Subject: Flatbed laser cutters for technical colleges, framework tender

We equip the workshops of the country's technical colleges and want a three-year framework for a large flatbed CO2 laser cutter, 120 machines a year. Trainees will cut thin steel, acrylic and plywood in full sheets, and engrave signs on the same bed.

The cutting field is 1,300 x 2,500 mm. We need a 150 W cutting head that follows the height of the sheet at up to 30 mm/s, and a plain engraving head of at least 60 W, ready without changing nozzles. Sheets are up to 30 mm thick and weigh up to 150 kg, spread evenly. Rapid speed is 500 mm/s along the bed and 1,000 mm/s across it, with 0.5 kg of hose drag at the head.

The machine must pass a 2.3 m wide door, stand within 4.4 x 2.3 m and weigh no more than 1,200 kg. Staff must be able to shift it on a level floor without lifting gear.

Each site has a locked laser room with 220 V mains; chiller and fans included, the load may reach 4 kW. It also has two 152 mm extraction hoses, cooling water in 12 x 8 mm hose, and air and 6 bar oxygen in 6 mm tube. Smoke and wood dust are constant. College technicians service the machine with hand tools.

Opening a cover over the beam must switch off the laser. Electrics follow EN 60204-1, laser safety ISO 11553-1.

Bids are ranked on price. We aim at 15,000 euros a machine, without chiller, fans and air pump.

## Design

**What the field and the speeds ask for**

The bed carries 1,500 N of sheet and a bridge that travels 2,500 mm. With lasers, covers and heads I estimate the moving bridge at 123 kg. Reaching 500 mm/s at 2 m/s² takes 123 × 2 = 246 N and 63 mm of travel. The carriage weighs about 4 kg plus 0.5 kg of hose drag, so 10 m/s² needs 45 N.

**Lasers on the bridge**

A tube fixed to the bed would leave the bridge light, but its beam would lengthen by 2,500 mm as the bridge travels and pass a mirror that moves on the long axis. With the tube on the bridge, the cutting beam runs only 795 to 2,095 mm to the head's mirror, and only the cross travel changes that. The price is a 2.0 m wide bridge, with water and high voltage in one of its cable chains.

Engraving could share the 150 W tube through a switching mirror. That puts a moving part in the beam and leaves the engraver with the large tube's beam. I fit a second tube of 80 W instead. The tubes fire toward opposite ends; two corner mirrors turn each beam back along the crossbeam, and a third sends it down its head.

**A bed that is straight without a large mill**

The frame is welded S235 box tube. Its 120 x 80 x 4 top beams span 1,220 mm at most between legs. Half the bridge, 600 N at mid-span, bends one by 600 × 1,220³ / (48 × 210,000 × 3.09 million) = 0.035 mm.

Welding distorts more than that. Milling a 3.1 m bed would cure it, but costs machine time on every frame. Each 20 mm rail therefore lies on a 2 mm steel-filled epoxy seat with a datum shoulder, cast under a master frame.

The table has 56 extruded aluminium blades, 50 mm apart. Each carries 27 N over a 1,150 mm span and sags about 0.8 mm, which the following head takes up under steel. At 6,720 blades a year an extrusion die pays.

**Driving both sides of the bridge from one motor**

A ball screw loses on length: with a 22 mm core over 2.9 m and one end held rigidly it whirls near 500 rpm, while a 25 mm lead needs 1,200 rpm. Two motors could rack the bridge if one lost steps.

One 4.5 N m stepper drives both long belts through a 3:1 belt stage, 40 mm a motor turn. Peak thrust is 4.5 × 2π / 0.040 × 0.9 = 636 N. If the stepper keeps 0.6 of that at full speed, 382 N remain against 246 N, leaving 136 N for the drive's own inertia, seals, bellows and chains. Full speed is 750 rpm.

A single through-shaft would need all its bearings in line across a welded frame. I use three short shafts joined by two 20 mm cross shafts and four flexible couplings. The couplings are rated 17 N m; the motor can put 4.5 × 3 = 13.5 N m on one side if the other runs free. Their clamp hubs also let the fitter square the bridge.

**Crossbeam, carriage and focus**

The 80 x 60 mm crossbeam is a two-chamber extrusion. A 4 kg carriage at mid-span bends it about 0.05 mm over the 1,476 mm between the end decks. A 1.3 N m stepper gives 48 mm a turn: 153 N peak and 92 N running, against 45 N, at 1,250 rpm.

Raising the table would mean lifting 150 kg at several corners. I raise the 1 kg cutting head instead. A 2 mm lead screw gives about 300 N running, turns at 900 rpm for 30 mm/s and holds without a brake. The nozzle travels from 5 mm below the blade tops to 41 mm above them. The engraving lens tube slides in a sleeve under a thumb screw and rises 28 mm for thick sheets.

**Sheet, plate and bar at 120 a year**

Covers, skins and funnels are laser-cut and folded steel, 1.5 or 2 mm thick, so a change costs no tool. Our laser takes 3,000 mm, which is why each side is welded from two skins. Screws in thin sheet go into clinch nuts. Bearing cheeks, the soles and uprights of the bridge feet and the mirror mounts are milled 6061; sleeves and lens tubes are turned. Pulley shafts are C45 with ground journals.

Rails, belts, pulleys, motors, tubes, optics, hinges and controls are bought.

**Smoke, dust and scrap**

Two funnels under the table lead to 150 mm ducts at the rear, where the 152 mm hoses clip on. Each funnel has two scrap doors behind lift-off side panels. Bellows cover the long rails, whose ball blocks have wipers, and the shaft bearings are sealed.

**Keeping oxygen away from 40 kV**

The hollow top beams are the cable ducts. The right-hand chain, seen from the front, carries the high-voltage leads between dividers, with water outside them. The left-hand chain carries motor leads, sensors, oxygen and air. A small chain feeds the carriage.

Safety switches on hatch, hood and both end shrouds act through a relay that takes the mains off both laser supplies. The stop circuit also drops motor power and closes the gas valves. The 4 kW allowed is 4,000 / 220 = 18 A, behind a 25 A breaker.

**Building and reaching it**

The frame is welded and coated before the seats are cast. Rails, Y drive and bridge feet follow, then cabinet and table, crossbeam, lasers and heads, and last the covers. Bearings are pressed onto the Y shafts on the bench and only slide into their cheeks on the frame. Four outside screws free each end shroud, and hand openings behind it reach the corner mirrors. A magnet inside the shroud reaches through the rear opening to a switch on the end wall. With the sensor cone off, the cutting lens comes out from below.

**Check against the tender**

- Cutting field 1,300 x 2,500 mm: met. The engraving head rides 100 mm beside the cutting head, so the two share only 1,200 mm of width.
- Powers and two ready heads: met, 150 and 80 W tubes, each with its own head and nozzle.
- Height following: to be tested on steel; missed for acrylic and plywood, which the capacitive sensor can't read. The cutting head needs a second sensor that touches the sheet; whether it marks acrylic has to be tested.
- Sheet thickness 30 mm: met for both heads, whose nozzles rise to 41 and 37 mm above the blades; the engraving head must first be raised by hand.
- Sheet load 150 kg: met, with 0.8 mm sag in the blades; 750 N over 1,636 mm stresses the middle bearer to 8 N/mm² of its 235.
- Speeds 500, 1,000 and 30 mm/s with 0.5 kg drag: to be tested. The calculated margins rest on estimated moving masses and on the steppers keeping 0.6 of their torque at full speed.
- Door and floor space: met, 2.04 m wide over the chain trays and about 3.95 m long with the hanging mains loop.
- Mass 1,200 kg: met at an estimated 1,000 kg; weigh the first machine.
- Shifting by hand: to be tested; missed for the castors' rating. The eight castors carry 200 kg each, so at least five must share the load. A stiff frame may stand on three, at 333 kg each, so stronger castors must be chosen.
- Mains load 4 kW: not shown. The supplies' rated outputs take 1,520 + 784 + 480 + 144 = 2,928 W before losses, leaving at most 1,072 W for chiller, fans and air pump; the buyer must name their ratings.
- Mains, water, gas and extraction connections: met; missed for a safe change of gas. The cutting head has a single gas line, so oxygen must be exchanged for oil-free air at the rear before it cuts plywood or acrylic. Forgetting that feeds a fire, so a changeover valve must give the head air, and each turn of a key may release oxygen for one steel job only. The valve's tubing and the key's circuit have to be worked out.
- Dust protection and hand-tool service: to be tested; spanner room at the earth nuts needs checking.
- Laser off when a cover opens: to be tested for hatch, hood and both end shrouds. With screws alone, a shroud could be off while the lasers fire at the corner mirrors, so each has a safety switch in the lids' relay circuit; test shots at those mirrors need the shroud back on. The model below has no second height sensor, gas changeover, belt guards, stronger castors, emission lamp or room-door connector yet, and these six hold up its release.
- EN 60204-1 and ISO 11553-1: to be tested; missed for the guarding of moving parts. Fingers can still reach some belts and pulleys, some tube ends are open, and the ties that grip leads and hoses are still to be drawn. Fixed guards must close off those belts and pulleys; their shapes, clear of the moving bridge and carriage, have to be worked out. Missed too for laser warning: a lamp must show emission, and the room's door switch needs a connector in the guard circuit.
- Price: not costed; parts and labour must be summed against 15,000 euros before the bid. Belts, open-loop steppers, one Y motor, cast seats and folded sheet serve it.

Without encoders, lost steps show only at the next homing. The casting tooling is still to be designed. The X rail's hole pattern and the couplings' ratings need the suppliers' confirmation. The home switches' gaps, the gas spring's side play and the clearance under a mirror spring's screw need checking on the first machine.

design.py (build123d, millimetres) builds the pieces and their assembly, and ends with product, the parts list, where each made piece names the folder of its shop programs. Its other words: bodies: what moves as one, the first standing still; joins: how the copies of a body hold; joints: a tree, each at 0 in the pose drawn; after: joints that move first; holds_by: the pair that keeps a setting, or hand, or load; stops: copies that meet at the end of a range; loops: pins that close a linkage; couples: gears, screws, belts and cables; springs: their two ends; cables: drawn only; order: each copy with the way it comes from, and how far; show: about six seconds of the product at work; slings: cloth or cord fast to two bodies; carries: the load of its use; yearly: how many are made in a year; spec: the ratings, loads, sizes and flows of such a product; drives: what moves each axis; tools: tool points with their payload; unit: two parts of one bought reducer or screw. Part 1 of 6:

FILE: design.py
"""Flatbed CO2 laser cutter, 1300 x 2500, with a height-following head and a plain head on a belt-driven gantry.

x runs from the seam of the rear cap toward the front, y across the bed, z up from the floor. "Near" is -y, "far" is +y.
"""

import math
from collections import defaultdict
from contextlib import contextmanager
from itertools import pairwise

from build123d import *


# Sheet and screws
# Sheets that are too large for the tumbler have their cut edges brushed to R0.3 by hand; they are drawn square
SKIN, COVER, BRACKET, PANE, BEND_RADIUS = 2, 1.5, 4, 3, 2
PITCH = {3: 0.5, 4: 0.7, 5: 0.8, 6: 1, 8: 1.25, 12: 1.75, 16: 2}
CLEAR = {3: 3.4, 4: 4.5, 5: 5.5, 6: 6.6, 8: 9}
CLINCH_HOLE, DEVICE_HOLE, SLIDING, THUMB_SCREW = 5.4, 22.5, 0.06, 16
COUNTERBORE = {3: (6.2, 4), 4: (8.2, 4.5), 5: (10, 6), 6: (11, 7)}

# Body
HALF, LENGTH = 900, 3495
SILL, DECK, POST_TOP = 100, 700, 830
POST_IN = 730
CAP_DEPTH, CAP_RADIUS = 45, 25
NOSE_TOP, NOSE_FOOT = 3645, 3745
NOSE_LEAN = math.degrees(math.atan2(NOSE_FOOT - NOSE_TOP, POST_TOP - SILL))
TABLE_X, TABLE_HALF, LEDGE_OUT = (745, 3245), 690, 745
DECK_SCREWS_Y = (-738, 738)
HEM = 20
GUIDE, GUIDE_START = 16, 19

# Frame of welded tube
TUBE, WALL, BEAM_HIGH, MEMBER_HIGH, STRINGER_WALL = 80, 4, 120, 60, 3
FRAME_FOOT, FRAME_TOP = SILL + SKIN, DECK - SKIN
BEAM_Y = HALF - SKIN - TUBE / 2
FRAME_IN = BEAM_Y - TUBE / 2
BEAM_Z, FLOOR_TOP = FRAME_TOP - BEAM_HIGH / 2, FRAME_FOOT + TUBE
LEG_LENGTH = FRAME_TOP - BEAM_HIGH - FLOOR_TOP
END_STATIONS, TABLE_STATIONS = (TUBE / 2, LENGTH - TUBE / 2), (775, 1995, 3215)
FLOOR_STATIONS = (300, *TABLE_STATIONS)
END_MEMBERS_Z = (FRAME_FOOT + MEMBER_HIGH / 2, FRAME_TOP - MEMBER_HIGH / 2)
BEARER_TOP = 618
BEARER_FOOT = BEARER_TOP - MEMBER_HIGH
DECK_BEARER_X, DECK_BEARER = 340, (40, 112)
STRINGER_Y, STRINGER_LENGTH = 710, TABLE_STATIONS[1] - TABLE_STATIONS[0] - TUBE
VENT = 7
FOOT_PLATE, FOOT_PLATE_Y, FOOT_SPREAD = (50, 200, 12), 700, 65
CAP_SCREWS_Y, CAP_SCREW_X = (-640, 0, 640), 22

# Raised panels
PROUD, PANEL_Z, PANEL_START, PANEL_SEAM = 15, (197, 595), 30, 1715
PANEL_STEP, PANEL_DROP = (2555, 2585), 92
PANEL_NOSE = ((3430, PANEL_DROP, 20), (3108, PANEL_Z[1], 60))
PANEL_LENGTH = PANEL_SEAM - 1 - PANEL_START
OPENING_Z, REAR_OPENING, FRONT_OPENING = (230, 568), (110, 1635), (1795, 3080)
LATCH, LATCH_DROP, PAWL_GRIP, HOOK_LIP = (100, 24), 25, 8, 10
HOOK_WIDE, HOOK_NOTCH = 40, 6
REAR_LATCHES, FRONT_LATCHES = (-500, 500), (1880, 2985)
DOOR, DOOR_Y, DOOR_OPENING = (710, 30, 575), 358, (640, 65, 540)
DOOR_HOOKS, DOOR_EARTH = (-260, 260), (0, 130)

# Rear panel
PORTS_Y, PORT_Z, COLLAR, COLLAR_LENGTH = (-386, 230), 400, 170, 58
DUCT, DUCT_X = 150, (180, 770)  # a 152 exhaust hose passes the collar and is clipped on behind the side panel
RECESS, RECESS_AT = (215, 208, 40), (505, 391)
SOCKET_AT, SOCKET_SCREWS, SOCKET_PITCH = (0, 50), ((-84, 50), (84, 50)), 38
GLAND_AT, WATER_AT, GAS_AT = (-55, -20), ((-65, -66), (-20, -66)), ((25, -66), (70, -66))
EARTH_AT, RECESS_EARTH = (522, 262), (20, -15)
PANEL_SCREWS = [(y, z) for y in (-800, -100, 800) for z in (PANEL_Z[0] + 45, PANEL_Z[1] - 45)]

# Table and funnels
BLADE, BLADE_PITCH, BLADE_COUNT, BLADE_LENGTH = (8, 28), 50, 28, 1249
BLADES_Y = [(k - (BLADE_COUNT - 1) / 2) * BLADE_PITCH for k in range(BLADE_COUNT)]
COMB_HIGH, COMB_OFFSET, COMB_SCREWS_Y = 70, 18, (-500, 0, 500)
CLIP_NOTCH, CLIP_BITE, TABLE_EARTH = (24, 25), 12, (100, 655)
FUNNEL_X, FUNNEL_Y, FUNNEL_DEEP, FUNNEL_MOUTH, FUNNEL_FLOOR = (760, 3230), STRINGER_Y / 2, 300, 327, 150
SCRAP_OPENING, SCRAP_DOOR, SCRAP_DOORS_X, SCRAP_SCREWS = (500, 16, 216), (552, 6, 230), (-700, 700), ((-264, 116), (264, 116))
VALVE_PLATE, VALVE_PLATE_Y = (340, 200), 600
VALVES = (("Flow switch", -120), ("Gas regulator", -40), ("Gas valve", 40), ("Gas valve", 120))
VALVE_Z, VALVE_SCREWS = 130, (-24, 24)

# Profile rails: width, height, hole pitch, screw, counterbore; blocks: width, length, height, gap, hole grid
HG20 = dict(w=20, h=17.5, pitch=60, m=5, bore=(9.5, 8.5), block=(44, 77.5, 30, 4.6), grid=(36, 32), count=49)
HG15 = dict(w=15, h=15, pitch=60, m=4, bore=(7.5, 5.3), block=(34, 61.4, 28, 4.3), grid=(26, 26), count=26)
MGN12 = dict(w=12, h=8, pitch=25, m=3, bore=(6, 4.5), block=(27, 45.4, 13, 3), grid=(20, 20), count=4)

# Timing pulleys: teeth, belt pitch, outside diameter, belt width, bore, set screw
Y_PINION, Y_WHEEL, Y_PULLEY = (24, 3, 22.2, 25, 14, 5), (72, 3, 68, 25, 14, 6), (24, 5, 37, 40, 14, 6)
X_PINION, X_WHEEL, X_PULLEY = (24, 3, 22.2, 15, 8, 4), (72, 3, 68, 15, 12, 4), (48, 3, 45, 15, 12, 4)
HUB, HUB_WALL, RIM, FLAT = 10, 7, 2.5, 1
KEYED, KEY, KEY_SEAT, KEY_SHIFT = (Y_WHEEL, Y_PULLEY), (5, 32), 3, 12  # DIN 6885 A; the set screw bears on the key
BELT_BACK, BELT_GROOVE = {3: 1, 5: 1.5}, {3: (2, 1.3), 5: (3.3, 2.2)}  # HTD 3M and 5M
REDUCER_CENTRES = 93  # 24 to 72 teeth on a 336 belt

# Stepper motors: frame, length, pilot, hole square, screw, shaft, shaft length (NEMA 34, 23 and 17 faces)
Y_MOTOR, X_MOTOR, Z_MOTOR = (86, 114, 73, 69.6, 6, 14, 37), (57, 76, 38.1, 47.14, 5, 8, 32), (42, 60, 22, 31, 3, 8, 145)
MOTOR_FLANGE = {Y_MOTOR: 10, X_MOTOR: 5, Z_MOTOR: 4.5}
PINION_GAP = 2.5  # from the motor's face to its pinion's hub
Y_STAGE, X_STAGE = (PINION_GAP + HUB + RIM + pinion[3] / 2 for pinion in (Y_PINION, X_PINION))
Y_TORQUE, X_TORQUE, Z_TORQUE, Z_LEAD = 4.5, 1.3, 0.8, 2

# Y axis
RAIL_Y, RAIL_X, PAD, RAIL_SEAT, RAIL_SHOULDER = 850, 1810, (3080, 40, 10), 2, 3
PAD_TOP = FRAME_TOP + PAD[2] + RAIL_SEAT
STOP_ANGLE, STOP_REACH, STOP_SCREWS, STOP_Z = (50, 8), 1475, ((32, -10), (32, 10)), 33
BUFFER, GANTRY_BUFFER, SWITCH_LENGTH, SWITCH_HOLE = (20, 20), (25, 20), 40, 8.5
HOME_AT, HOME_ARM, SENSING_GAP = (-28, 38), 18, 2
Y_DRIVE_X, Y_IDLER_X, Y_SHAFT_Z, Y_BELT_Y = 170, 3340, 655, 781
CHEEK, Y_GAP, Y_CHEEK, Y_BOLTS = 10, 62, (124, 50), ((-48, 0), (48, 0))
Y_BEARING, X_BEARING = (12, 28, 8, 17.1), (10, 26, 8, 15.1)  # 6001 and 6000
TAKE_UP, MOTOR_TAKE_UP, CHEEK_HOLE = 10, 3, 8.2
SPACER, JOURNAL_PRESS, END_PLAY, NUT_BAR = (15, 8.5), 0.005, 0.2, (24, 12)
CARTRIDGE_Y = FRAME_IN - CHEEK - Y_GAP / 2
Y_STAGE_Y, JOURNAL, STUB = Y_GAP / 2 + CHEEK - Y_STAGE, 8.5, 66
CROSS_SHAFT, COUPLING, COUPLING_GRID, COUPLING_SEAT, COUPLING_GAP = 20, (42, 66), (31, 49), 6, 28
COUPLINGS_Y = (Y_GAP / 2 + STUB + COUPLING_GAP / 2, CARTRIDGE_Y - Y_GAP / 2 - STUB - COUPLING_GAP / 2)
Y_BELT_TOP = Y_SHAFT_Z + Y_PULLEY[2] / 2 + BELT_BACK[5]

# Bellows, chains and trays
BELLOWS_Y, BELLOWS_WIDE, BELLOWS_FOOT, PLEATS, PLEAT_FLANK = 815, 165, 703, 63, 25.5
BELLOWS_FRAME, BELLOWS_SPACER = 3, 8
BELLOWS_SCREWS = ((-45, 792), (45, 792))
TRAY_X, TRAY_WIDE, TRAY_Z, TRAY_WALL, TRAY_LIP, TRAY_END, TRAY_RAMP = (257, 1860), 122, 618, 30, 22, 84, (1660, 1735)
TRAY_SLOT, TRAY_SLOTS_X = (135, 48, 20), range(360, 1700, 198)
TRAY_SCREWS = ((360, 639), (820, 639), (1280, 639), (1752, 683))
CABLE_PORT, CABLE_PORT_AT = (58, 58, 12), (1812, 660)
BEAM_PORT, BEAM_PORTS = 25, [(x, z) for x in (-15, 15) for z in (-15, 15)]
CHAIN, CHAIN_PITCH, CHAIN_RADIUS, CHAIN_Y, CHAIN_FIXED, CHAIN_BEND = (82, 52), 82, 92, 949, 1754, 1232
X_CHAIN, X_CHAIN_PITCH, X_CHAIN_U, X_CHAIN_FIXED, X_CHAIN_BEND = (37, 23), 33, 342, -40, -720
CHAIN_WALL, CHAIN_TAB, CHAIN_SCREWS, CHAIN_DIVIDERS, CHAIN_COVER = 2.5, 24, (-12, 12), (-12, 12), 62
X_CHAIN_ANCHOR = [(X_CHAIN_U + u, X_CHAIN_FIXED + CHAIN_TAB / 2) for u in CHAIN_SCREWS]

# Gantry; u runs along x from its rear face
GANTRY_X, GANTRY_HALF, GANTRY_TOP, BAY_HALF = 2355, 1000, 1138, 786
GANTRY_BROW, GANTRY_CHIN, BROW_RADIUS = 690, 788, 25
BOX_IN = BAY_HALF + 2
BOX_WIDE = GANTRY_HALF - BOX_IN
BOX_Y = GANTRY_HALF - BOX_WIDE / 2
SHROUD_Z, SHROUD_NOSE = (838, 1087), (690, 565)
SHROUD_SCREW_Y, SHROUD_SCREWS_Z = 802, (858, 1072)
SHROUD_FOOT, SHROUD_FOOT_SCREWS = 23, ((608, 1030), (678, 890))
HAND_HOLES_U, HAND_HOLES_Z, BOX_EARTH = ((30, 260, 260), (360, 658, 558)), (860, 1060), (230, 1117)
SILL_TOP, RIB_Z, RIB_BRACKETS_Y, HANDLE_Z, HANDLE_SPAN = 918, (972, 1087), (-720, -240, 240, 720), 955, 96
RIDGE_U, RIDGE_WIDE, HINGE_REACH, HINGE_RISE, HINGES_Y = 335, 60, 35, 5, (-650, 0, 650)
HINGE_Z = GANTRY_TOP + HINGE_RISE
HINGE_LENGTH, HINGE_SCREWS, HINGE_FIXED, HINGE_MOVING, LEAF, LID_GAP = 70, (-24, 24), 22, 17, 3, 2
HOOD_LONG, HOOD_OPEN, LID_FLANGE = 290, 98, 22
WINDOW, WINDOW_SKEW, WINDOW_U, WINDOWS_Y = (545, 67), 30, 161, (-350, 350)
HOOD_REST, FASCIA_SCREW, FINGER_NOTCH = (630, GANTRY_TOP - LID_FLANGE - BUFFER[0] / 2), (692, 1080), (120, 35)
HATCH_SWITCH_U, HOOD_SWITCH_U, LID_SWITCH_Z, LID_SWITCH_PROUD, LID_MAGNET, MAGNET_HEAD, MAGNET_TAB = 32, 600, 1105, 4.5, 10, 1, 22
MAGNET_DROP = GANTRY_TOP - COVER - LID_SWITCH_Z
SHROUD_SWITCH_U, SHROUD_SWITCH_Y, SHROUD_SWITCH_Z = 262, GANTRY_HALF + PROUD - COVER - MAGNET_DROP, 1030
RIDGE_LIP, RIDGE_EAR, RIDGE_EAR_SCREW, EAR_RELIEF = 27, (42, 26), (RIDGE_U, 1113), (3, 8)

# Gas spring of the hatch
STAY_Y, STAY_U, STAY_RAIL, STAY_PIN, STAY_EARTH = -560, (190, 200), (270, 26, 36), (50, 22), 120
STAY_ROD, STAY_TUBE, STAY_STROKE, STAY_LENGTH, STAY_EYE, STAY_SHOULDER, STAY_SPACER = 8, 18, 160, 405, (15, 10), (8, 20), 9.5
STIFFENER = (30, 1.5)

# Gantry feet and crossbeam
FOOT_U, FOOT_LONG, FOOT_WIDE, SOLE, UPRIGHT, FOOT_CHEEK = 365, 400, 146, 12, 15, 6
SOLE_Z, SPOT_FACE = PAD_TOP + HG20["block"][2], 1
REAR_BELLOWS = GANTRY_X + FOOT_U - FOOT_LONG / 2
FRONT_BELLOWS = LENGTH - REAR_BELLOWS - FOOT_LONG
FOOT_BLOCKS, SOLE_SCREWS = (-140, 140), (-60, 0, 60)
UPRIGHT_U, UPRIGHT_SCREWS, FOOT_CHEEK_SCREWS_Z = (FOOT_LONG - UPRIGHT) / 2, (-30, 30), (765, 815)
CLAMP, CLAMP_GRID, CLAMP_SCREWS, JAW = (40, 66), (24, 49), ((0, -18), (0, 18)), 6
CLAMPS_X, CLAMP_TAKE_UP, DRAW_SCREW_Z, UPRIGHT_ARCH = (-28, 28), 14, 38, SOLE_Z - 8
END_DECK_Z, END_DECK_IN = (834, 842), 738
FLOOR = END_DECK_Z[1]
BOX_SCREWS = [(u, y) for u in (15, GANTRY_CHIN - 58) for y in (-60, 60)]
TUBE_TRAY_SCREWS, FASCIA_FOOT_Y = ((40, 760), (260, 760)), 760
DECK_COVER_SCREWS = [*[(u, BOX_Y + y) for u, y in BOX_SCREWS], (BOX_SCREWS[-1][0], FASCIA_FOOT_Y)]
CHAIN_U, DECK_PORT, DECK_PORT_U = 205, 76, 300
GUARD, GUARD_FOOT, GUARD_SCREWS = (96, 84, 103), 26, ((63, -30), (63, 30))
CROSSBEAM, CROSSBEAM_U = (80, 60, 1800), 430
CROSSBEAM_TOP = FLOOR + CROSSBEAM[1]
CROSSBEAM_BOLTS = [(u, y) for u in (-26, 26) for y in (850, 884)]
PARTITION_SCREWS = [(290, y) for y in (-720, -360, 0, 360, 720)]

# X axis and heads; carriage sizes are measured from the main head's beam
X_RAIL_U, HEAD_U, HEAD_Y, HEAD_SPACING = 450, 550, -650, 100
X_STOPS_Y, X_STOP_U = (-757, 777), 412
CARRIAGE, CARRIAGE_U, CARRIAGE_Y = 10, (-182, 30), (-45, 145)
CARRIAGE_Z = CROSSBEAM_TOP + HG15["block"][2]
CARRIAGE_TOP = CARRIAGE_Z + CARRIAGE
X_SHAFT_Y, X_SHAFT_Z = 835, CARRIAGE_TOP + JAW + BELT_BACK[3] + X_PULLEY[2] / 2
X_CHEEK_WIDE, X_STAGE_U = 70, CROSSBEAM_U - CROSSBEAM[0] / 2 - CHEEK + X_STAGE
DRAW_BAR, DRAW_BAR_Z = (108, 25), FLOOR + 28.5
X_BOLTS = [(y, z - X_SHAFT_Z) for y in (-22, 22) for z in (FLOOR + 15, FLOOR + 42)]
X_JAW, X_JAW_GRID = (40, 44), (24, 26)
CHAIN_ARM_SCREWS = ((-148, 12), (-128, 12))
Z_PLATE_U, Z_PLATE, Z_PLATE_SCREWS = -78, (8, 70, 180), (-24, 0, 24)
Z_RAIL_Z, Z_BLOCK_Z, Z_SCREW_U = 809, 822, -45
Z_SWITCH, Z_SWITCH_Y, Z_SWITCH_SPAN, Z_SWITCH_SPOT = (20, 32, 8), 25, 22, (8, 3)
Z_STOP, Z_OVERRUN = (10, 17), 3
NUT_BLOCK_U, NUT_BLOCK_Z, SLIDE_WIDE, NUT_SCREWS = (-57, -31), (804, 848), 64, (-8, 8)
CHAMBER, CHAMBER_Z, EAR = 44, (790, 862), 8
EAR_SCREWS = [(y, z) for y in (-27, 27) for z in (814, 838)]
SENSOR_GRID, GAS_PORT_Z, THUMB_Z, AMPLIFIER_SCREWS, AMPLIFIER_PLUG = 34, 808, 826, ((-12, 808), (-12, 838)), (6, 12)
AMPLIFIER_Z, CONE_SPIGOT, CONE_FLOAT, PLUNGER = (794, 852), (32, 9), 0.6, 10
NOZZLE_Z, Z_RANGE = 731, (-36, 10)  # the nozzle reaches from 5 under the blades' tops to 41 over them
LENS, LENS_TUBE, LENS_SEAT, LENS_THREAD, LENS_POCKET, LENS_RING = (20, 3), (26, 110), 21, 22, (20.1, 5), (4, 3)
SEAL_AT, SEAL_GROOVE, FACE_SEAL, FOCUS_BORE = 16, (23.5, 2), (30, 1.2), 70
# A turn of the focus tube moves the focus 1; it reaches from 7 under the nozzle's tip to 3 over it
FOCUS_TUBE, FOCUS_SEAT, FOCUS_THREAD, FOCUS_THREAD_Z, FOCUS_THREAD_DEEP, FOCUS_RING = 103, 12, 30, (31, 53), 16, (40, 5)
LENS_Z, PLAIN_LENS_Z = NOZZLE_Z - 1 + 101.6, DECK + 3 + 63.5
SLEEVE_SEAT, SLEEVE_PRESS, SLEEVE_SUNK, SLEEVE_FLANGE, BEAM_SLEEVE, FOCUS_SLEEVE = 35, 0.04, 0.2, (39, 3), (34.5, 60), (32, 124)
PLAIN_NOZZLE_LENGTH, NOZZLE_NECK, NOZZLE_SPIGOT, AIR_PORT_DROP = 38, 16, 9, 8
NOZZLE_WAYS = ((14, 14), (6.5, 34), (2.5, PLAIN_NOZZLE_LENGTH))

# Tubes and mirrors
MIRROR, MIRROR_THREAD, MIRROR_Y, BEAM_BORE = (25, 3), 27, 935, 18
MIRROR_LEG, MIRROR_WIDE, MIRROR_GAP, MIRROR_PLATE = 35, 46, 5, (-2, 8)
MIRROR_FEET, MIRROR_BOLT, MIRROR_PIN, SPRING_PIN = ((-28, -16), (-28, 16)), (-16, -20), (-25.5, -20), (3, 12)
ADJUSTERS, PULL_SCREWS, TIP_SOCKET, TIP_SUNK = ((20, -15), (20, 15), (-23, 0)), ((4, -17.5), (4, 17.5)), (3, 2), 0.5
SPRING = dict(wire=0.8, outer=5.4, active_coils=6, free_length=15, fitted_length=12)
OPTIC_Z = CARRIAGE_TOP + MIRROR_LEG
MIRROR_POST, POST_THREAD = (25, OPTIC_Z - MIRROR_WIDE / 2 - FLOOR), 16
GLASS, TUBE_MOUTH, LINER = 80, 850, 2
TUBES = (dict(name="Laser tube 150 W", u=85, length=1650, side=-1, cradles=(-450, 400)),
         dict(name="Laser tube 80 W", u=210, length=1250, side=1, cradles=(-100, 550)))
CRADLE, CRADLE_FEET, CRADLE_SCREWS, CAP_EAR = (132, 20), (-40, 40), (-59, 59), 12
CRADLE_STAND, STAND_BOLT_Y, STAND_SLOT_Z, CRADLE_TRAVEL = (110, 36, 56), 34, 36, 10

# Cabinet; units: place across and up, then width, height and depth
PANEL_PLATE, PLATE_SCREWS_Y, PLATE_EARTH = (1430, 115, 690), (-680, 0, 680), (265, 190)
UNITS = {"Laser supply 150 W": (520, 480, 310, 190, 95), "Laser supply 80 W": (520, 260, 230, 160, 95),
         "Supply 48 V": (280, 490, 115, 215, 50), "Supply 24 V": (155, 490, 98, 160, 38),
         "Y driver": (40, 490, 56, 150, 105), "X driver": (-40, 490, 48, 143, 97), "Z driver": (-110, 490, 26, 100, 70),
         "Motion controller": (-270, 490, 180, 130, 36), "Height controller": (-480, 490, 150, 110, 36),
         "Mains filter": (-520, 230, 56, 90, 40)}
HV_SOCKET = (18, 30)
DIN_RAIL, DIN_AT, DIN_SCREWS = 600, (75, 230), (-285, 285)
DIN_UNITS = {"Breaker": (-245, 36, 82, 70), "Fuse block": (-170, 90, 78, 60), "Contactor": (-85, 45, 78, 86), "Laser contactor": (-25, 45, 78, 86),
             "Stop relay": (40, 45, 88, 110), "Guard relay": (95, 45, 88, 110), "Terminal block": (190, 100, 48, 42)}
TRUNK, TRUNK_AT, TRUNK_SCREWS = (1000, 50, 40), (-150, 330), (-480, 0, 480)
BOARD, BOARD_AT, BOARD_GRID, STANDOFF = (90, 60, 1.6), (-300, 230), (80, 50), 8
BOARD_TERMINALS = (-26, -13, 0, 13, 26)
FAN, FAN_AT, FAN_GRID = 120, (3558, 325), 105
CONTROLS_X, KEYPAD, KEYPAD_Y, KEYPAD_GRID = 3578, (100, 160), 400, (110, 170)
STOP_BUTTON_Y, KEY_Y, METERS_Y, METER_SCREWS = 650, 570, (-600, -500), ((-24, -28), (24, 28))
CONSOLE_SCREW_RISE, CONSOLE_EARTH_Y, START_Y = 18, 525, 270
POST_Y, POST_DEVICE_UP = (POST_IN + HALF - SKIN) / 2, 640

Y_RANGE = tuple(x - GANTRY_X - HEAD_U for x in TABLE_X)
X_RANGE = (-TABLE_HALF - HEAD_Y, 1300 - TABLE_HALF - HEAD_Y)
Z_SWITCHES = [(Z_SWITCH_Y, z + travel) for z, travel in zip(NUT_BLOCK_Z, Z_RANGE)][::-1]
Z_STOP_AT = (-Z_SWITCH_Y, NUT_BLOCK_Z[0] + Z_RANGE[0] - Z_OVERRUN - Z_STOP[0] / 2)
CENTRING_Z = CHAMBER_Z[0] + CONE_SPIGOT[1] / 2

ADD, CUT = Mode.ADD, Mode.SUBTRACT
NEAR, FAR = SIDES = (-1, 1)
UP, DOWN, AHEAD, BACK = (0, 0, 1), (0, 0, -1), (1, 0, 0), (-1, 0, 0)
ACROSS = {"x": Plane.YZ, "y": Plane.XZ, "z": Plane.XY}


# ---------------------------------------------------------------- sketches and features

def about(size, middle=0):
    return middle - size / 2, middle + size / 2


def grid(wide, high, middle=(0, 0)):
    return [(a, b) for a in about(wide, middle[0]) for b in about(high, middle[1])]


def outline(*corners):
    """A polygon; a third number rounds that corner."""
    points = [c[:2] for c in corners]
    area = sum(a[0] * b[1] - a[1] * b[0] for a, b in pairwise(points + points[:1]))
    with BuildSketch() as sketch:
        Polygon(*(points if area > 0 else points[::-1]), align=None)
        for corner in corners:
            if len(corner) == 3:
                fillet(sketch.vertices().sort_by_distance((*corner[:2], 0))[0], corner[2])
    return sketch.sketch


def rectangles(centres, wide, high, radius=0):
    with BuildSketch() as sketch:
        with Locations(*centres):
            RectangleRounded(wide, high, radius) if radius else Rectangle(wide, high)
    return sketch.sketch


def window(across, up, radius=0):
    return rectangles([(sum(across) / 2, sum(up) / 2)], abs(across[1] - across[0]), abs(up[1] - up[0]), radius)


def circles(centres, d):
    with BuildSketch() as sketch:
        with Locations(*centres):
            Circle(d / 2)
    return sketch.sketch


def slots(centres, d, travel, angle=0):
    with BuildSketch() as sketch:
        with Locations(*centres):
            SlotCenterToCenter(travel, d, rotation=angle)
    return sketch.sketch


def air_bend(t):
    """The outside radius that the brake gives a sheet."""
    return t + max(t, BEND_RADIUS)


def faces_of_sheet(path, t):
    """Both faces of a folded sheet that lies to the left of a path. A third number gives a bend a wider outside radius."""
    points = [Vector(*p[:2]) for p in path]
    ways = [(b - a).normalized() for a, b in pairwise(points)]
    right, left = [], []
    for k, point in enumerate(points):
        before, after = ways[max(k - 1, 0)], ways[min(k, len(ways) - 1)]
        other = point + Vector(-before.Y - after.Y, before.X + after.X) * (t / (1 + before.dot(after)))
        outside, turn = path[k][2] if len(path[k]) == 3 else air_bend(t), before.cross(after).Z
        radii = ((), ()) if abs(turn) < 1e-9 else ((outside,), (outside - t,))[::1 if turn > 0 else -1]
        right.append((point.X, point.Y, *radii[0]))
        left.append((other.X, other.Y, *radii[1]))
    return right, left


def folded(path, t):
    right, left = faces_of_sheet(path, t)
    return outline(*right, *left[::-1])


def tube_section(wide, high, wall):
    with BuildSketch() as sketch:
        RectangleRounded(wide, high, 2 * wall)
        RectangleRounded(wide - 2 * wall, high - 2 * wall, wall, mode=CUT)
    return sketch.sketch


def hexagon(flats):
    with BuildSketch() as sketch:
        RegularPolygon(flats / 2, 6, major_radius=False)
    return sketch.sketch


def prism(axis, sketch, span, mode=ADD):
    """Extrudes a sketch, drawn on the other two axes, over a span of this one."""
    low, high = sorted(span)
    plane = ACROSS[axis].offset(-high if axis == "y" else low)
    extrude(plane * sketch, amount=high - low, dir=plane.z_dir, mode=mode)


def block(x, y, z, mode=ADD):
    prism("z", window(x, y), z, mode)


def boss(d, span, centres=((0, 0),), axis="z"):
    prism(axis, circles(centres, d), span)


def holes(axis, centres, d, span):
    prism(axis, circles(centres, d), span, CUT)


def bore(d, span):
    holes("z", [(0, 0)], d, span)


def tapped(axis, centres, m, mouth, depth):
    """Blind threads; the core hole runs three pitches further."""
    holes(axis, centres, m, (mouth, mouth + depth))
    holes(axis, centres, round(m - PITCH[m], 1), (mouth, mouth + depth + math.copysign(3 * PITCH[m], depth)))


def counterbored(axis, centres, m, mouth, through):
    holes(axis, centres, CLEAR[m], (mouth, mouth + through))
    holes(axis, centres, COUNTERBORE[m][0], (mouth, mouth + math.copysign(COUNTERBORE[m][1], through)))


def rims_of(part, d):
    """The round edges of a diameter, level by level."""
    return part.edges().filter_by(GeomType.CIRCLE).filter_by(lambda edge: math.isclose(edge.radius, d / 2)).group_by(Axis.Z)


def turned(*profile, mode=ADD):
    """Revolves (diameter, z) points about z."""
    revolve(Plane.XZ * outline(*[(d / 2, *rest) for d, *rest in profile]), Axis.Z, mode=mode)


def flange(start, end, up, height, t, trim=(0, 0), angle=90):
    """Folds an edge of a sheet toward up. The edge runs on the outer face, with the sheet on its left as seen from up."""
    start, way = Vector(start), Vector(end) - Vector(start)
    plane = Plane(start, x_dir=Vector(up).cross(way), z_dir=way)
    setback, tip = air_bend(t) * math.tan(math.radians(angle / 2)), Vector(-height, 0).rotate(Axis.Z, -angle)
    extrude(plane * window((0, setback), (0, t)), amount=way.length, mode=CUT)
    extrude(plane.offset(trim[0]) * folded([(tip.X, tip.Y), (0, 0), (setback + 0.2, 0)], t), amount=way.length - sum(trim))


def pan(corners, face, depth, t, plain=()):
    """A sheet with its outer face at z = face and its edges folded by depth, all but the plain ones. Corners run anticlockwise."""
    prism("z", outline(*corners), (face, face + math.copysign(t, depth)))
    for k, edge in enumerate(pairwise([*corners, corners[0]])):
        if k not in plain:
            start, end = [(*c[:2], face) for c in edge][::1 if depth > 0 else -1]
            flange(start, end, UP if depth > 0 else DOWN, abs(depth), t, (air_bend(t) + 0.5,) * 2)


def corners_of(across, up):
    return [(across[0], up[0]), (across[1], up[0]), (across[1], up[1]), (across[0], up[1])]


def handed(side, plane=Plane.XZ):
    """Pieces are drawn for the far side and mirrored for the near one."""
    if side == NEAR:
        mirror(about=plane, mode=Mode.REPLACE)


def nose(z):
    """x of the slanted front at a height."""
    return NOSE_FOOT - (z - SILL) * math.tan(math.radians(NOSE_LEAN))


FRONT = Plane((NOSE_FOOT, 0, SILL), x_dir=(0, 1, 0), z_dir=Vector(AHEAD).rotate(Axis.Y, -NOSE_LEAN))
TILT = Plane((0, 0, 0), x_dir=(-1, 0, 1), z_dir=(1, 0, 1))  # a mirror's face in its block


# ---------------------------------------------------------------- frame

def top_beam(side):
    """Carries rail, pulleys and chain tray; its hollow is the cable duct."""
    with BuildPart() as part:
        prism("x", tube_section(TUBE, BEAM_HIGH, WALL), (0, LENGTH))
        holes("y", [(x + dx, Y_SHAFT_Z - BEAM_Z) for x in (Y_DRIVE_X, Y_IDLER_X) for dx, _ in Y_BOLTS], CLEAR[8], (-TUBE / 2, 0))
        holes("y", [(x, z - BEAM_Z) for x, z in TRAY_SCREWS], 4, (0, TUBE / 2))
        holes("y", [(CABLE_PORT_AT[0] + dx, CABLE_PORT_AT[1] + dz - BEAM_Z) for dx, dz in BEAM_PORTS], BEAM_PORT, (0, TUBE / 2))
        handed(side)
    return part.part


def make_near_top_beam():
    return top_beam(NEAR)


def make_far_top_beam():
    return top_beam(FAR)


def make_bottom_beam():
    with BuildPart() as part:
        prism("x", tube_section(TUBE, TUBE, WALL), (0, LENGTH))
    return part.part


def make_leg():
    with BuildPart() as part:
        prism("z", tube_section(TUBE, TUBE, WALL), (0, LEG_LENGTH))
        holes("x", [(0, TUBE / 2)], VENT, (0, TUBE / 2))
    return part.part


def make_floor_member():
    with BuildPart() as part:
        prism("y", tube_section(TUBE, TUBE, WALL), about(2 * FRAME_IN))
        holes("z", [(0, side * FOOT_PLATE_Y + y) for side in SIDES for y in about(2 * FOOT_SPREAD)], 20, (-TUBE / 2, 0))
    return part.part


def make_rear_member():
    with BuildPart() as part:
        prism("y", tube_section(TUBE, MEMBER_HIGH, WALL), about(2 * FRAME_IN))
        holes("z", [(CAP_SCREW_X - TUBE / 2, y) for y in CAP_SCREWS_Y], 4, about(MEMBER_HIGH))
        holes("z", [(0, y) for y in DECK_SCREWS_Y], 4, (0, MEMBER_HIGH / 2))
    return part.part


def make_front_member():
    with BuildPart() as part:
        prism("y", tube_section(TUBE, MEMBER_HIGH, WALL), about(2 * FRAME_IN))
        holes("x", [(y, 0) for y in PLATE_SCREWS_Y], 4, (0, TUBE / 2))
        holes("z", [(0, y) for y in DECK_SCREWS_Y], 4, (0, MEMBER_HIGH / 2))
    return part.part


def make_table_bearer():
    with BuildPart() as part:
        prism("y", tube_section(TUBE, MEMBER_HIGH, WALL), about(2 * FRAME_IN))
        holes("z", [(x, y) for x in about(2 * COMB_OFFSET) for y in COMB_SCREWS_Y], 4, (0, MEMBER_HIGH / 2))
    return part.part


def make_deck_bearer():
    """A folded angle under the rear deck; its ends are notched to pass under the Y belts"""
    wide, high = DECK_BEARER
    end = [(FRAME_IN, FRAME_TOP - high), (FRAME_IN, BEARER_TOP), (LEDGE_OUT, BEARER_TOP, 10), (LEDGE_OUT, FRAME_TOP)]
    with BuildPart() as part:
        prism("x", outline(*end, *[(-y, *rest) for y, *rest in end[::-1]]), (0, BRACKET))
        flange((0, LEDGE_OUT, FRAME_TOP), (0, -LEDGE_OUT, FRAME_TOP), AHEAD, wide, BRACKET)
    return part.part


def make_stringer():
    with BuildPart() as part:
        prism("x", tube_section(MEMBER_HIGH, MEMBER_HIGH, STRINGER_WALL), (0, STRINGER_LENGTH))
        holes("y", [(STRINGER_LENGTH / 2, 0)], VENT, (0, MEMBER_HIGH / 2))
    return part.part


def make_foot_plate():
    with BuildPart() as part:
        prism("z", rectangles([(0, 0)], *FOOT_PLATE[:2], 6), (0, -FOOT_PLATE[2]))
        holes("z", [(0, FOOT_SPREAD)], 16, (0, -FOOT_PLATE[2]))
        holes("z", [(0, -FOOT_SPREAD)], 12, (0, -FOOT_PLATE[2]))
    return part.part


def rail_holes(rail):
    return [((k - (rail["count"] - 1) / 2) * rail["pitch"], 0) for k in range(rail["count"])]


PAD_HOLES = rail_holes(HG20) + [(end * (STOP_REACH + x), y) for end in SIDES for x, y in STOP_SCREWS]


def make_rail_pad():
    with BuildPart() as part:
        block(about(PAD[0]), about(PAD[1]), (0, PAD[2]))
        holes("z", PAD_HOLES, HG20["m"], (0, PAD[2]))
    return part.part


def make_rail_seat():
    # Both seats and their datum shoulders are cast on the welded bed under one master frame, in place of a cut on a gantry mill
    with BuildPart() as part:
        block(about(PAD[0]), about(PAD[1]), (-RAIL_SEAT, 0))
        block(about(HG20["count"] * HG20["pitch"]), (HG20["w"] / 2, PAD[1] / 2), (0, RAIL_SHOULDER))
        holes("z", PAD_HOLES, CLEAR[HG20["m"]], (-RAIL_SEAT, 0))
    return part.part


def make_reducer_lug():
    with BuildPart() as part:
        prism("y", window((TUBE - Y_DRIVE_X, Y_CHEEK[0] / 2 + 4), (-24, 30)), (0, CHEEK))
        holes("y", [(0, 0)], 20, (0, CHEEK))
        holes("y", Y_BOLTS, 8, (0, CHEEK))
    return part.part


def make_nut_bar():
    """Lies inside the top beam and takes the two bolts of a pulley's cheeks."""
    with BuildPart() as part:
        prism("z", rectangles([(0, 0)], Y_CHEEK[0], NUT_BAR[0], 4), (0, NUT_BAR[1]))
        holes("z", Y_BOLTS, 8, (0, NUT_BAR[1]))
    return part.part


def make_bellows_plate():
    with BuildPart() as part:
        prism("x", window(about(BELLOWS_WIDE - 5), (DECK - 20, POST_TOP - 5), 3), (0, -SKIN))
        holes("x", BELLOWS_SCREWS, CLEAR[4], (0, -SKIN))
    return part.part


def make_bellows_strap():
    """Lies inside a bellows' end frame and takes its two screws."""
    (near, z), (far, _) = BELLOWS_SCREWS
    with BuildPart() as part:
        prism("x", slots([(0, z)], 16, far - near), (0, BRACKET))
        holes("x", BELLOWS_SCREWS, 4, (0, BRACKET))
    return part.part


VALVE_FEET = [(x + dx, VALVE_Z) for _, x in VALVES for dx in VALVE_SCREWS]


def make_valve_plate():
    with BuildPart() as part:
        pan(corners_of(about(VALVE_PLATE[0]), (0, VALVE_PLATE[1])), 0, -HEM, SKIN, plain=(0, 2))
        holes("z", VALVE_FEET, CLINCH_HOLE, (0, -SKIN))
    return part.part


# ---------------------------------------------------------------- table and fume funnels

FUNNEL_SIDES = [(-FUNNEL_MOUTH, -COVER), (-FUNNEL_FLOOR, -FUNNEL_DEEP), (FUNNEL_FLOOR, -FUNNEL_DEEP), (FUNNEL_MOUTH, -COVER)]
FUNNEL_WALL = Plane((0, FUNNEL_FLOOR, -FUNNEL_DEEP), x_dir=BACK, z_dir=(0, FUNNEL_DEEP - COVER, FUNNEL_FLOOR - FUNNEL_MOUTH))
FUNNEL_NUTS = [(x + dx, up) for x in SCRAP_DOORS_X for dx, up in SCRAP_SCREWS]


def make_funnel():
    """Scrap is raked out through two openings at the foot of its outer wall"""
    folds = [(*corner, 3 * COVER) for corner in FUNNEL_SIDES]
    with BuildPart() as part:
        prism("x", folded([(3 - FUNNEL_Y, -COVER), *folds, (FUNNEL_Y - 3, -COVER)], COVER), about(FUNNEL_X[1] - FUNNEL_X[0]))
        for x in SCRAP_DOORS_X:
            extrude(FUNNEL_WALL * window(about(SCRAP_OPENING[0], x), SCRAP_OPENING[1:], 15), amount=-COVER, mode=CUT)
        extrude(FUNNEL_WALL * circles(FUNNEL_NUTS, CLINCH_HOLE), amount=-COVER, mode=CUT)
    return part.part


def make_scrap_door():
    with BuildPart() as part:
        pan(corners_of(about(SCRAP_DOOR[0]), SCRAP_DOOR[1:]), 0, PROUD, COVER, plain=(1, 3))
        holes("z", SCRAP_SCREWS, CLEAR[4], (0, COVER))
    return part.part


def funnel_end(outlet=None):
    with BuildPart() as part:
        prism("x", outline((-FUNNEL_MOUTH - 4, 0), *[(y + math.copysign(2, y), z - 3) for y, z in FUNNEL_SIDES[1:3]], (FUNNEL_MOUTH + 4, 0)), (0, COVER))
        if outlet is not None:
            holes("x", [(outlet, PORT_Z - BEARER_FOOT)], DUCT + 0.4, (0, COVER))
    return part.part


def make_funnel_end():
    return funnel_end()


def make_near_funnel_outlet():
    return funnel_end(PORTS_Y[0] + FUNNEL_Y)


def make_far_funnel_outlet():
    return funnel_end(PORTS_Y[1] - FUNNEL_Y)


def make_duct():
    with BuildPart() as part:
        boss(DUCT, (0, DUCT_X[1] - DUCT_X[0]))
        bore(DUCT - 2 * SKIN, (0, DUCT_X[1] - DUCT_X[0]))
    return part.part


def make_duct_stay():
    with BuildPart() as part:
        prism("x", outline((-100, FLOOR_TOP - PORT_Z), (100, FLOOR_TOP - PORT_Z), (100, 100, 60), (-100, 100, 60)), about(SKIN))
        holes("x", [(0, 0)], DUCT + 0.4, about(SKIN))
    return part.part


def make_table_ledge():
    with BuildPart() as part:
        prism("x", folded([(LEDGE_OUT - TABLE_HALF, 0), (0, 0), (0, BEARER_TOP - DECK)], SKIN), about(TABLE_X[1] - TABLE_X[0] - 1))
    return part.part


def make_blade_comb():
    with BuildPart() as part:
        prism("y", folded([(-12, 0), (COMB_OFFSET, 0), (COMB_OFFSET, COMB_HIGH)], SKIN), about(2 * TABLE_HALF - 6))
        prism("x", rectangles([(y, DECK - BEARER_TOP) for y in BLADES_Y], BLADE[0] + 0.4, 2 * BLADE[1]), (0, COMB_OFFSET), CUT)
        block((0, COMB_OFFSET), about(CLIP_NOTCH[0]), (CLIP_NOTCH[1], COMB_HIGH), CUT)
        holes("z", [(0, y) for y in COMB_SCREWS_Y], CLEAR[5], (0, SKIN))
    return part.part


def make_blade():
    half = BLADE[0] / 2
    with BuildPart() as part:
        prism("x", outline((-half, -BLADE[1]), (half, -BLADE[1]), (half, -9), (0.6, 0), (-0.6, 0), (-half, -9)), about(BLADE_LENGTH))
    return part.part


# ---------------------------------------------------------------- skins

def hook_notches(hooks, edge):
    """Each hook of a panel drops into a notch, with 1 of play."""
    return rectangles([(x, edge) for x in hooks], HOOK_WIDE + 1, 2 * HOOK_NOTCH)


def rear_skin(side):
    # The side is welded from two sheets, as the laser takes 3000 at most
    with BuildPart() as part:
        prism("y", window((0, PANEL_SEAM), (SILL, DECK)), (0, -SKIN))
        flange((PANEL_SEAM, 0, DECK), (0, 0, DECK), (0, -1, 0), HEM, SKIN)
        flange((0, 0, SILL), (PANEL_SEAM, 0, SILL), (0, -1, 0), HEM, SKIN)
        prism("y", window(REAR_OPENING, OPENING_Z, 15), (0, -SKIN), CUT)
        prism("y", hook_notches([PANEL_START + PANEL_LENGTH / 2 + x for x in REAR_LATCHES], OPENING_Z[0]), (0, -SKIN), CUT)
        holes("y", TRAY_SCREWS[:3], CLEAR[6], (0, -SKIN))
        handed(side)
    return part.part


def make_near_rear_skin():
    return rear_skin(NEAR)


def make_far_rear_skin():
    return rear_skin(FAR)


def front_skin(side):
    with BuildPart() as part:
        prism("y", outline((PANEL_SEAM, SILL), (NOSE_FOOT, SILL), (NOSE_TOP, POST_TOP, 4), (LENGTH, POST_TOP, 4), (LENGTH, DECK), (PANEL_SEAM, DECK)), (0, -SKIN))
        flange((LENGTH, 0, DECK), (PANEL_SEAM, 0, DECK), (0, -1, 0), HEM, SKIN, (3, 0))
        flange((PANEL_SEAM, 0, SILL), (LENGTH, 0, SILL), (0, -1, 0), HEM, SKIN, (0, 3))
        prism("y", slots([(LENGTH - 1.5, SILL), (LENGTH - 1.5, DECK)], 3, 10, 90), (0, -SKIN), CUT)
        prism("y", window(FRONT_OPENING, OPENING_Z, 15), (0, -SKIN), CUT)
        prism("y", hook_notches(FRONT_LATCHES, OPENING_Z[0]), (0, -SKIN), CUT)
        holes("y", TRAY_SCREWS[3:], CLEAR[6], (0, -SKIN))
        prism("y", rectangles([CABLE_PORT_AT], *CABLE_PORT), (0, -SKIN), CUT)
        holes("y", [FAN_AT], FAN - 6, (0, -SKIN))
        holes("y", grid(FAN_GRID, FAN_GRID, FAN_AT), CLEAR[4], (0, -SKIN))
        handed(side)
    return part.part


def make_near_front_skin():
    return front_skin(NEAR)


def make_far_front_skin():
    return front_skin(FAR)


def make_bellows_guide():
    with BuildPart() as part:
        prism("x", outline((0, 0), (GUIDE, 0), (GUIDE, SKIN), (SKIN, SKIN), (SKIN, GUIDE), (0, GUIDE)), about(LENGTH - 3 - GUIDE_START))
    return part.part


def make_rear_deck():
    edge = TABLE_X[0]
    with BuildPart() as part:
        prism("y", folded([(edge + 25, BEARER_TOP + SKIN), (edge, BEARER_TOP + SKIN), (edge, DECK), (0, DECK)], SKIN), about(2 * TABLE_HALF - 6))
        block((0, edge - 2 * SKIN), about(2 * LEDGE_OUT), (FRAME_TOP, DECK))
        holes("z", [(END_STATIONS[0], y) for y in DECK_SCREWS_Y], CLEAR[4], (FRAME_TOP, DECK))
        holes("z", [(TABLE_STATIONS[0] - COMB_OFFSET, y) for y in COMB_SCREWS_Y], CLEAR[5], (BEARER_TOP, BEARER_TOP + SKIN))
    return part.part


CONTROL_SCREWS = grid(*KEYPAD_GRID, (CONTROLS_X, KEYPAD_Y)) + [(CONTROLS_X + dx, y + dy) for y in METERS_Y for dx, dy in METER_SCREWS]
CONSOLE_SCREWS = [(y, CONSOLE_SCREW_RISE) for y in COMB_SCREWS_Y]

def make_console():
    """Front deck and cabinet front in one sheet"""
    edge, top = TABLE_X[1], (FRAME_TOP, DECK)
    with BuildPart() as part:
        prism("y", folded([(NOSE_FOOT, SILL), (nose(DECK), DECK), (LENGTH - 1, DECK)], SKIN), about(2 * POST_IN - 2))
        prism("y", folded([(LENGTH - 1, DECK), (edge, DECK), (edge, BEARER_TOP + SKIN), (edge - 25, BEARER_TOP + SKIN)], SKIN), about(2 * TABLE_HALF - 6))
        block((edge + 2 * SKIN, LENGTH - 1), about(2 * LEDGE_OUT), top)
        holes("z", [(END_STATIONS[1], y) for y in DECK_SCREWS_Y], CLEAR[4], top)
        holes("z", [(TABLE_STATIONS[2] + COMB_OFFSET, y) for y in COMB_SCREWS_Y], CLEAR[5], (BEARER_TOP, BEARER_TOP + SKIN))
        prism("z", rectangles([(CONTROLS_X, KEYPAD_Y)], KEYPAD[0] + 1, KEYPAD[1] + 1, 4), top, CUT)
        holes("z", CONTROL_SCREWS, CLINCH_HOLE, top)
        holes("z", [(CONTROLS_X, y) for y in (STOP_BUTTON_Y, KEY_Y, START_Y)], DEVICE_HOLE, top)
        holes("x", [TABLE_EARTH], CLEAR[5], (edge, edge + SKIN))
        holes("z", [(CONTROLS_X, y) for y in METERS_Y], 49, top)
        holes("z", [(CONTROLS_X, CONSOLE_EARTH_Y)], CLEAR[5], top)
        for side in SIDES:
            extrude(FRONT * window(about(DOOR_OPENING[0], side * DOOR_Y), DOOR_OPENING[1:], 15), amount=-SKIN, mode=CUT)
            extrude(FRONT * hook_notches([side * DOOR_Y + y for y in DOOR_HOOKS], DOOR_OPENING[1]), amount=-SKIN, mode=CUT)
        extrude(FRONT * circles(CONSOLE_SCREWS, CLEAR[5]), amount=-SKIN, mode=CUT)
    return part.part


POST_PATH = [(NOSE_FOOT - LENGTH, SILL), (NOSE_TOP - LENGTH, POST_TOP), (0, POST_TOP), (0, DECK - 12)]


def make_front_post():
    with BuildPart() as part:
        prism("y", folded(POST_PATH, SKIN), about(HALF - SKIN - POST_IN))
        prism("x", slots(BELLOWS_SCREWS, CLEAR[4], 2), (0, SKIN), CUT)
        extrude(Pos(-LENGTH, 0, 0) * (FRONT * circles([(0, POST_DEVICE_UP)], DEVICE_HOLE)), amount=-SKIN, mode=CUT)
    return part.part


def make_post_cheek():
    inside = faces_of_sheet([(nose(DECK - 10) - LENGTH, DECK - 10), *POST_PATH[1:]], SKIN)[1]
    with BuildPart() as part:
        prism("y", outline(*inside), about(SKIN))
    return part.part


def make_cabinet_floor():
    edge = nose(FRAME_FOOT) - SKIN / math.cos(math.radians(NOSE_LEAN))
    with BuildPart() as part:
        block((LENGTH, edge), about(2 * (HALF - SKIN)), (FRAME_FOOT, FRAME_FOOT + SKIN))
        flange((edge, SKIN - HALF, FRAME_FOOT), (edge, HALF - SKIN, FRAME_FOOT), UP, 28, SKIN, angle=90 + NOSE_LEAN)
        extrude(FRONT * circles(CONSOLE_SCREWS, CLINCH_HOLE), amount=-3 * SKIN, mode=CUT)
    return part.part


def make_rear_side_panel():
    with BuildPart() as part:
        pan(corners_of(about(PANEL_LENGTH), PANEL_Z), PROUD, -PROUD, COVER)
        prism("z", rectangles([(x, OPENING_Z[1] - LATCH_DROP) for x in REAR_LATCHES], LATCH[0] + 0.4, LATCH[1] + 0.4, 2), (0, PROUD), CUT)
    return part.part


NOSE_RIM = [(PANEL_NOSE[0][0] - 70, PANEL_DROP), *PANEL_NOSE, (PANEL_NOSE[1][0] - 70, PANEL_Z[1])]


def front_side_panel(side):
    rear = PANEL_SEAM + 1
    with BuildPart() as part:
        pan([*NOSE_RIM, (rear, PANEL_Z[1]), (rear, PANEL_Z[0]), (PANEL_STEP[0] - 20, PANEL_Z[0]), (PANEL_STEP[0], PANEL_Z[0]), (PANEL_STEP[1], PANEL_DROP)],
            PROUD, -PROUD, COVER, plain=(0, 1, 2, 6))
        prism("z", rectangles([(x, OPENING_Z[1] - LATCH_DROP) for x in FRONT_LATCHES], LATCH[0] + 0.4, LATCH[1] + 0.4, 2), (0, PROUD), CUT)
        handed(-side, Plane.YZ)
    return part.part


def make_near_front_panel():
    return front_side_panel(NEAR)


def make_far_front_panel():
    return front_side_panel(FAR)


def make_panel_nose_rim():
    with BuildPart() as part:
        prism("z", folded(NOSE_RIM, COVER), about(PROUD - COVER))
    return part.part


def make_cabinet_door():
    with BuildPart() as part:
        pan(corners_of(about(DOOR[0]), DOOR[1:]), PROUD, -PROUD, COVER)
        prism("z", rectangles([(0, DOOR_OPENING[2] - LATCH_DROP)], LATCH[0] + 0.4, LATCH[1] + 0.4, 2), (0, PROUD), CUT)
        holes("z", [DOOR_EARTH], CLEAR[5], (0, PROUD))
    return part.part


def make_panel_hook():
    """Hangs a panel on the lower edge of its opening"""
    with BuildPart() as part:
        prism("x", folded([(30, PROUD - COVER), (0, PROUD - COVER), (0, -SKIN - COVER), (-HOOK_LIP, -SKIN - COVER)], COVER), about(HOOK_WIDE))
    return part.part


def make_latch_pawl():
    with BuildPart() as part:
        prism("z", window(about(20), (-10, LATCH_DROP + PAWL_GRIP), 4), (0, -SKIN))
        prism("z", rectangles([(0, 0)], 8.3, 8.3), (0, -SKIN), CUT)
    return part.part


def chain_tray(side):
    start, end = TRAY_X
    high = TRAY_Z + TRAY_END
    with BuildPart() as part:
        prism("x", folded([(0, high), (0, TRAY_Z), (TRAY_WIDE, TRAY_Z), (TRAY_WIDE, high)], SKIN), TRAY_X)
        for wall, span in ((TRAY_WALL, (0, SKIN)), (TRAY_LIP, (TRAY_WIDE - SKIN, TRAY_WIDE))):
            edge = [(start, TRAY_Z), (start, TRAY_Z + wall, 6), (TRAY_RAMP[0], TRAY_Z + wall), (TRAY_RAMP[1], high)]
            prism("y", outline(*edge, (start - SKIN, high), (start - SKIN, TRAY_Z)), span, CUT)
        flange((end, 0, high), (end, 0, TRAY_Z + 20), (0, 1, 0), 40, SKIN, (0, 3))
        flange((end, TRAY_WIDE, TRAY_Z + 20), (end, TRAY_WIDE, high), (0, -1, 0), 40, SKIN, (3, 0))
        block((end - 2 * SKIN, end), (0, TRAY_WIDE), (TRAY_Z, TRAY_Z + 20), CUT)
        prism("z", rectangles([(x, TRAY_WIDE / 2) for x in TRAY_SLOTS_X], *TRAY_SLOT), (TRAY_Z, TRAY_Z + SKIN), CUT)
        holes("z", [(CHAIN_FIXED + CHAIN_TAB / 2, CHAIN_Y - HALF + y) for y in CHAIN_SCREWS], CLINCH_HOLE, (TRAY_Z, TRAY_Z + SKIN))
        holes("y", TRAY_SCREWS, CLEAR[5], (0, SKIN))
        prism("y", rectangles([CABLE_PORT_AT], *CABLE_PORT), (0, SKIN), CUT)
        handed(side)
    return part.part


def make_near_chain_tray():
    return chain_tray(NEAR)


def make_far_chain_tray():
    return chain_tray(FAR)


# ---------------------------------------------------------------- rear cap and rear panel

def wrap(proud, end=0):
    """The plan of the rear end, a distance outside the cap."""
    x, y, radius = -CAP_DEPTH - proud, HALF + proud, CAP_RADIUS + proud
    return [(end, y), (x, y, radius), (x, -y, radius), (end, -y)]


CAP_CREST = [(HALF, POST_TOP), (POST_IN, POST_TOP), (POST_IN, DECK), (-POST_IN, DECK), (-POST_IN, POST_TOP), (-HALF, POST_TOP)]


def make_rear_cap():
    wall = (-CAP_DEPTH, SKIN - CAP_DEPTH)
    with BuildPart() as part:
        prism("z", folded(wrap(0), SKIN), (SILL, POST_TOP))
        prism("x", outline(*faces_of_sheet(CAP_CREST, SKIN)[0], (-HALF, POST_TOP + 1), (HALF, POST_TOP + 1)), wall, CUT)
        holes("x", [(y, PORT_Z) for y in PORTS_Y], COLLAR + 2, wall)
        prism("x", rectangles([RECESS_AT], RECESS[0] + 8, RECESS[1] + 8, 2), wall, CUT)
        holes("x", PANEL_SCREWS, CLEAR[5], wall)
    return part.part


def make_cap_rim():
    with BuildPart() as part:
        prism("x", folded(CAP_CREST, SKIN), (SKIN - CAP_DEPTH, 0))
        prism("z", outline(*wrap(-SKIN)), (SILL, POST_TOP), Mode.INTERSECT)
    return part.part


def make_cap_bracket():
    """Ties the rear cap to a frame member"""
    wall = SKIN - CAP_DEPTH
    with BuildPart() as part:
        prism("y", folded([(wall, 30), (wall, 0), (CAP_SCREW_X + 14, 0)], SKIN), about(60))
        prism("z", slots([(CAP_SCREW_X, 0)], CLEAR[5], 3), (0, SKIN), CUT)
    return part.part


def make_panel_bracket():
    """Stands behind a raised panel, so that no screw shows on its face"""
    rise = PROUD - 2 * COVER
    with BuildPart() as part:
        prism("x", folded([(-10, 0), (12, 0), (12, rise), (40, rise)], COVER), about(40))
        bore(CLINCH_HOLE, (0, COVER))
    return part.part


def make_rear_panel():
    wall = (-CAP_DEPTH - PROUD, -CAP_DEPTH)
    with BuildPart() as part:
        prism("z", folded(wrap(PROUD, -2), COVER), PANEL_Z)
        holes("x", [(y, PORT_Z) for y in PORTS_Y], COLLAR - 2 * SKIN, wall)
        prism("x", rectangles([RECESS_AT], *RECESS[:2], 1), wall, CUT)
        holes("x", [EARTH_AT], CLEAR[5], wall)
    return part.part


def make_rear_panel_ledge():
    with BuildPart() as part:
        prism("z", outline(*wrap(PROUD - COVER, -2), *wrap(0, -2)[::-1]), (0, COVER))
    return part.part


def make_port_collar():
    with BuildPart() as part:
        boss(COLLAR, (0, COLLAR_LENGTH))
        bore(COLLAR - 2 * SKIN, (0, COLLAR_LENGTH))
    return part.part


def make_service_recess():
    with BuildPart() as part:
        pan(corners_of(about(RECESS[0] + 2 * SKIN), about(RECESS[1] + 2 * SKIN)), -SKIN, RECESS[2] + SKIN - COVER, SKIN)
        prism("z", rectangles([SOCKET_AT], 141, 31, 2), (0, -SKIN), CUT)
        holes("z", SOCKET_SCREWS, CLINCH_HOLE, (0, -SKIN))
        holes("z", [RECESS_EARTH], CLEAR[5], (0, -SKIN))
        holes("z", [GLAND_AT], DEVICE_HOLE, (0, -SKIN))
        holes("z", WATER_AT + GAS_AT, 12.5, (0, -SKIN))
    return part.part


# ---------------------------------------------------------------- shafts and their cheeks

def bearing_seat(bearing):
    """An H7 seat with a lead-in, open to +z, so that the cheek slides off its bearing; its shoulder meets the outer ring only."""
    outside, wide = bearing[1:3]
    turned((0, 0), (outside + 1, 0), (outside, -0.5), (outside, -wide), (outside - 4, -wide), (outside - 4, -CHEEK), (0, -CHEEK), mode=CUT)


def motor_slots(motor, middle):
    """The motor slides on these to tension its belt."""
    prism("z", slots([middle], motor[2] + 0.4, MOTOR_TAKE_UP, 90), (0, -CHEEK), CUT)
    prism("z", slots(grid(motor[3], motor[3], middle), CLEAR[motor[4]], MOTOR_TAKE_UP, 90), (0, -CHEEK), CUT)


def make_y_cheek():
    with BuildPart() as part:
        prism("z", rectangles([(0, 0)], *Y_CHEEK, 6), (0, -CHEEK))
        bearing_seat(Y_BEARING)
        holes("z", Y_BOLTS, CHEEK_HOLE, (0, -CHEEK))
    return part.part


def make_y_motor_plate():
    with BuildPart() as part:
        prism("z", window(about(Y_CHEEK[0]), (-REDUCER_CENTRES - 48, Y_CHEEK[1] / 2), 6), (0, -CHEEK))
        bearing_seat(Y_BEARING)
        holes("z", Y_BOLTS, CHEEK_HOLE, (0, -CHEEK))
        motor_slots(Y_MOTOR, (0, -REDUCER_CENTRES))
    return part.part


def make_cheek_spacer():
    with BuildPart() as part:
        boss(SPACER[0], about(Y_GAP))
        chamfer(part.edges().filter_by(GeomType.CIRCLE), 0.5)
        bore(SPACER[1], about(Y_GAP))
    return part.part


def make_x_cheek():
    with BuildPart() as part:
        prism("z", window(about(X_CHEEK_WIDE), (FLOOR + 3 - X_SHAFT_Z, 24), 6), (0, -CHEEK))
        bearing_seat(X_BEARING)
        prism("z", slots(X_BOLTS, CLEAR[5], TAKE_UP), (0, -CHEEK), CUT)
        for edge in SIDES:
            tapped("x", [(DRAW_BAR_Z - X_SHAFT_Z, -CHEEK / 2)], 5, edge * X_CHEEK_WIDE / 2, -edge * 18)
    return part.part


DRAW_SCREWS = [(u, 0) for u in about(CROSSBEAM[0] + CHEEK)]


def make_draw_bar():
    """Lies across the crossbeam's end; a screw draws each cheek of the X idler toward it."""
    with BuildPart() as part:
        prism("z", rectangles([(0, 0)], *DRAW_BAR, 4), (0, BRACKET))
        holes("z", DRAW_SCREWS, CLEAR[5], (0, BRACKET))
    return part.part


def make_x_motor_plate():
    with BuildPart() as part:
        prism("z", window(about(X_CHEEK_WIDE), (FLOOR + 3 - X_SHAFT_Z, REDUCER_CENTRES + 35), 6), (0, -CHEEK))
        bearing_seat(X_BEARING)
        holes("z", X_BOLTS, CLEAR[5], (0, -CHEEK))
        motor_slots(X_MOTOR, (0, REDUCER_CENTRES))
    return part.part


def hub_screw(pulley):
    """From the middle of the belt to the set screw."""
    return pulley[3] / 2 + RIM + HUB / 2


def screw_seat(pulley):
    """From the axis to the key's back or the flat."""
    return pulley[4] / 2 + (KEY[0] - KEY_SEAT if pulley in KEYED else -FLAT)


def key_outline(screw_z):
    return slots([(0, screw_z + KEY_SHIFT)], KEY[0], KEY[1] - KEY[0], 90)
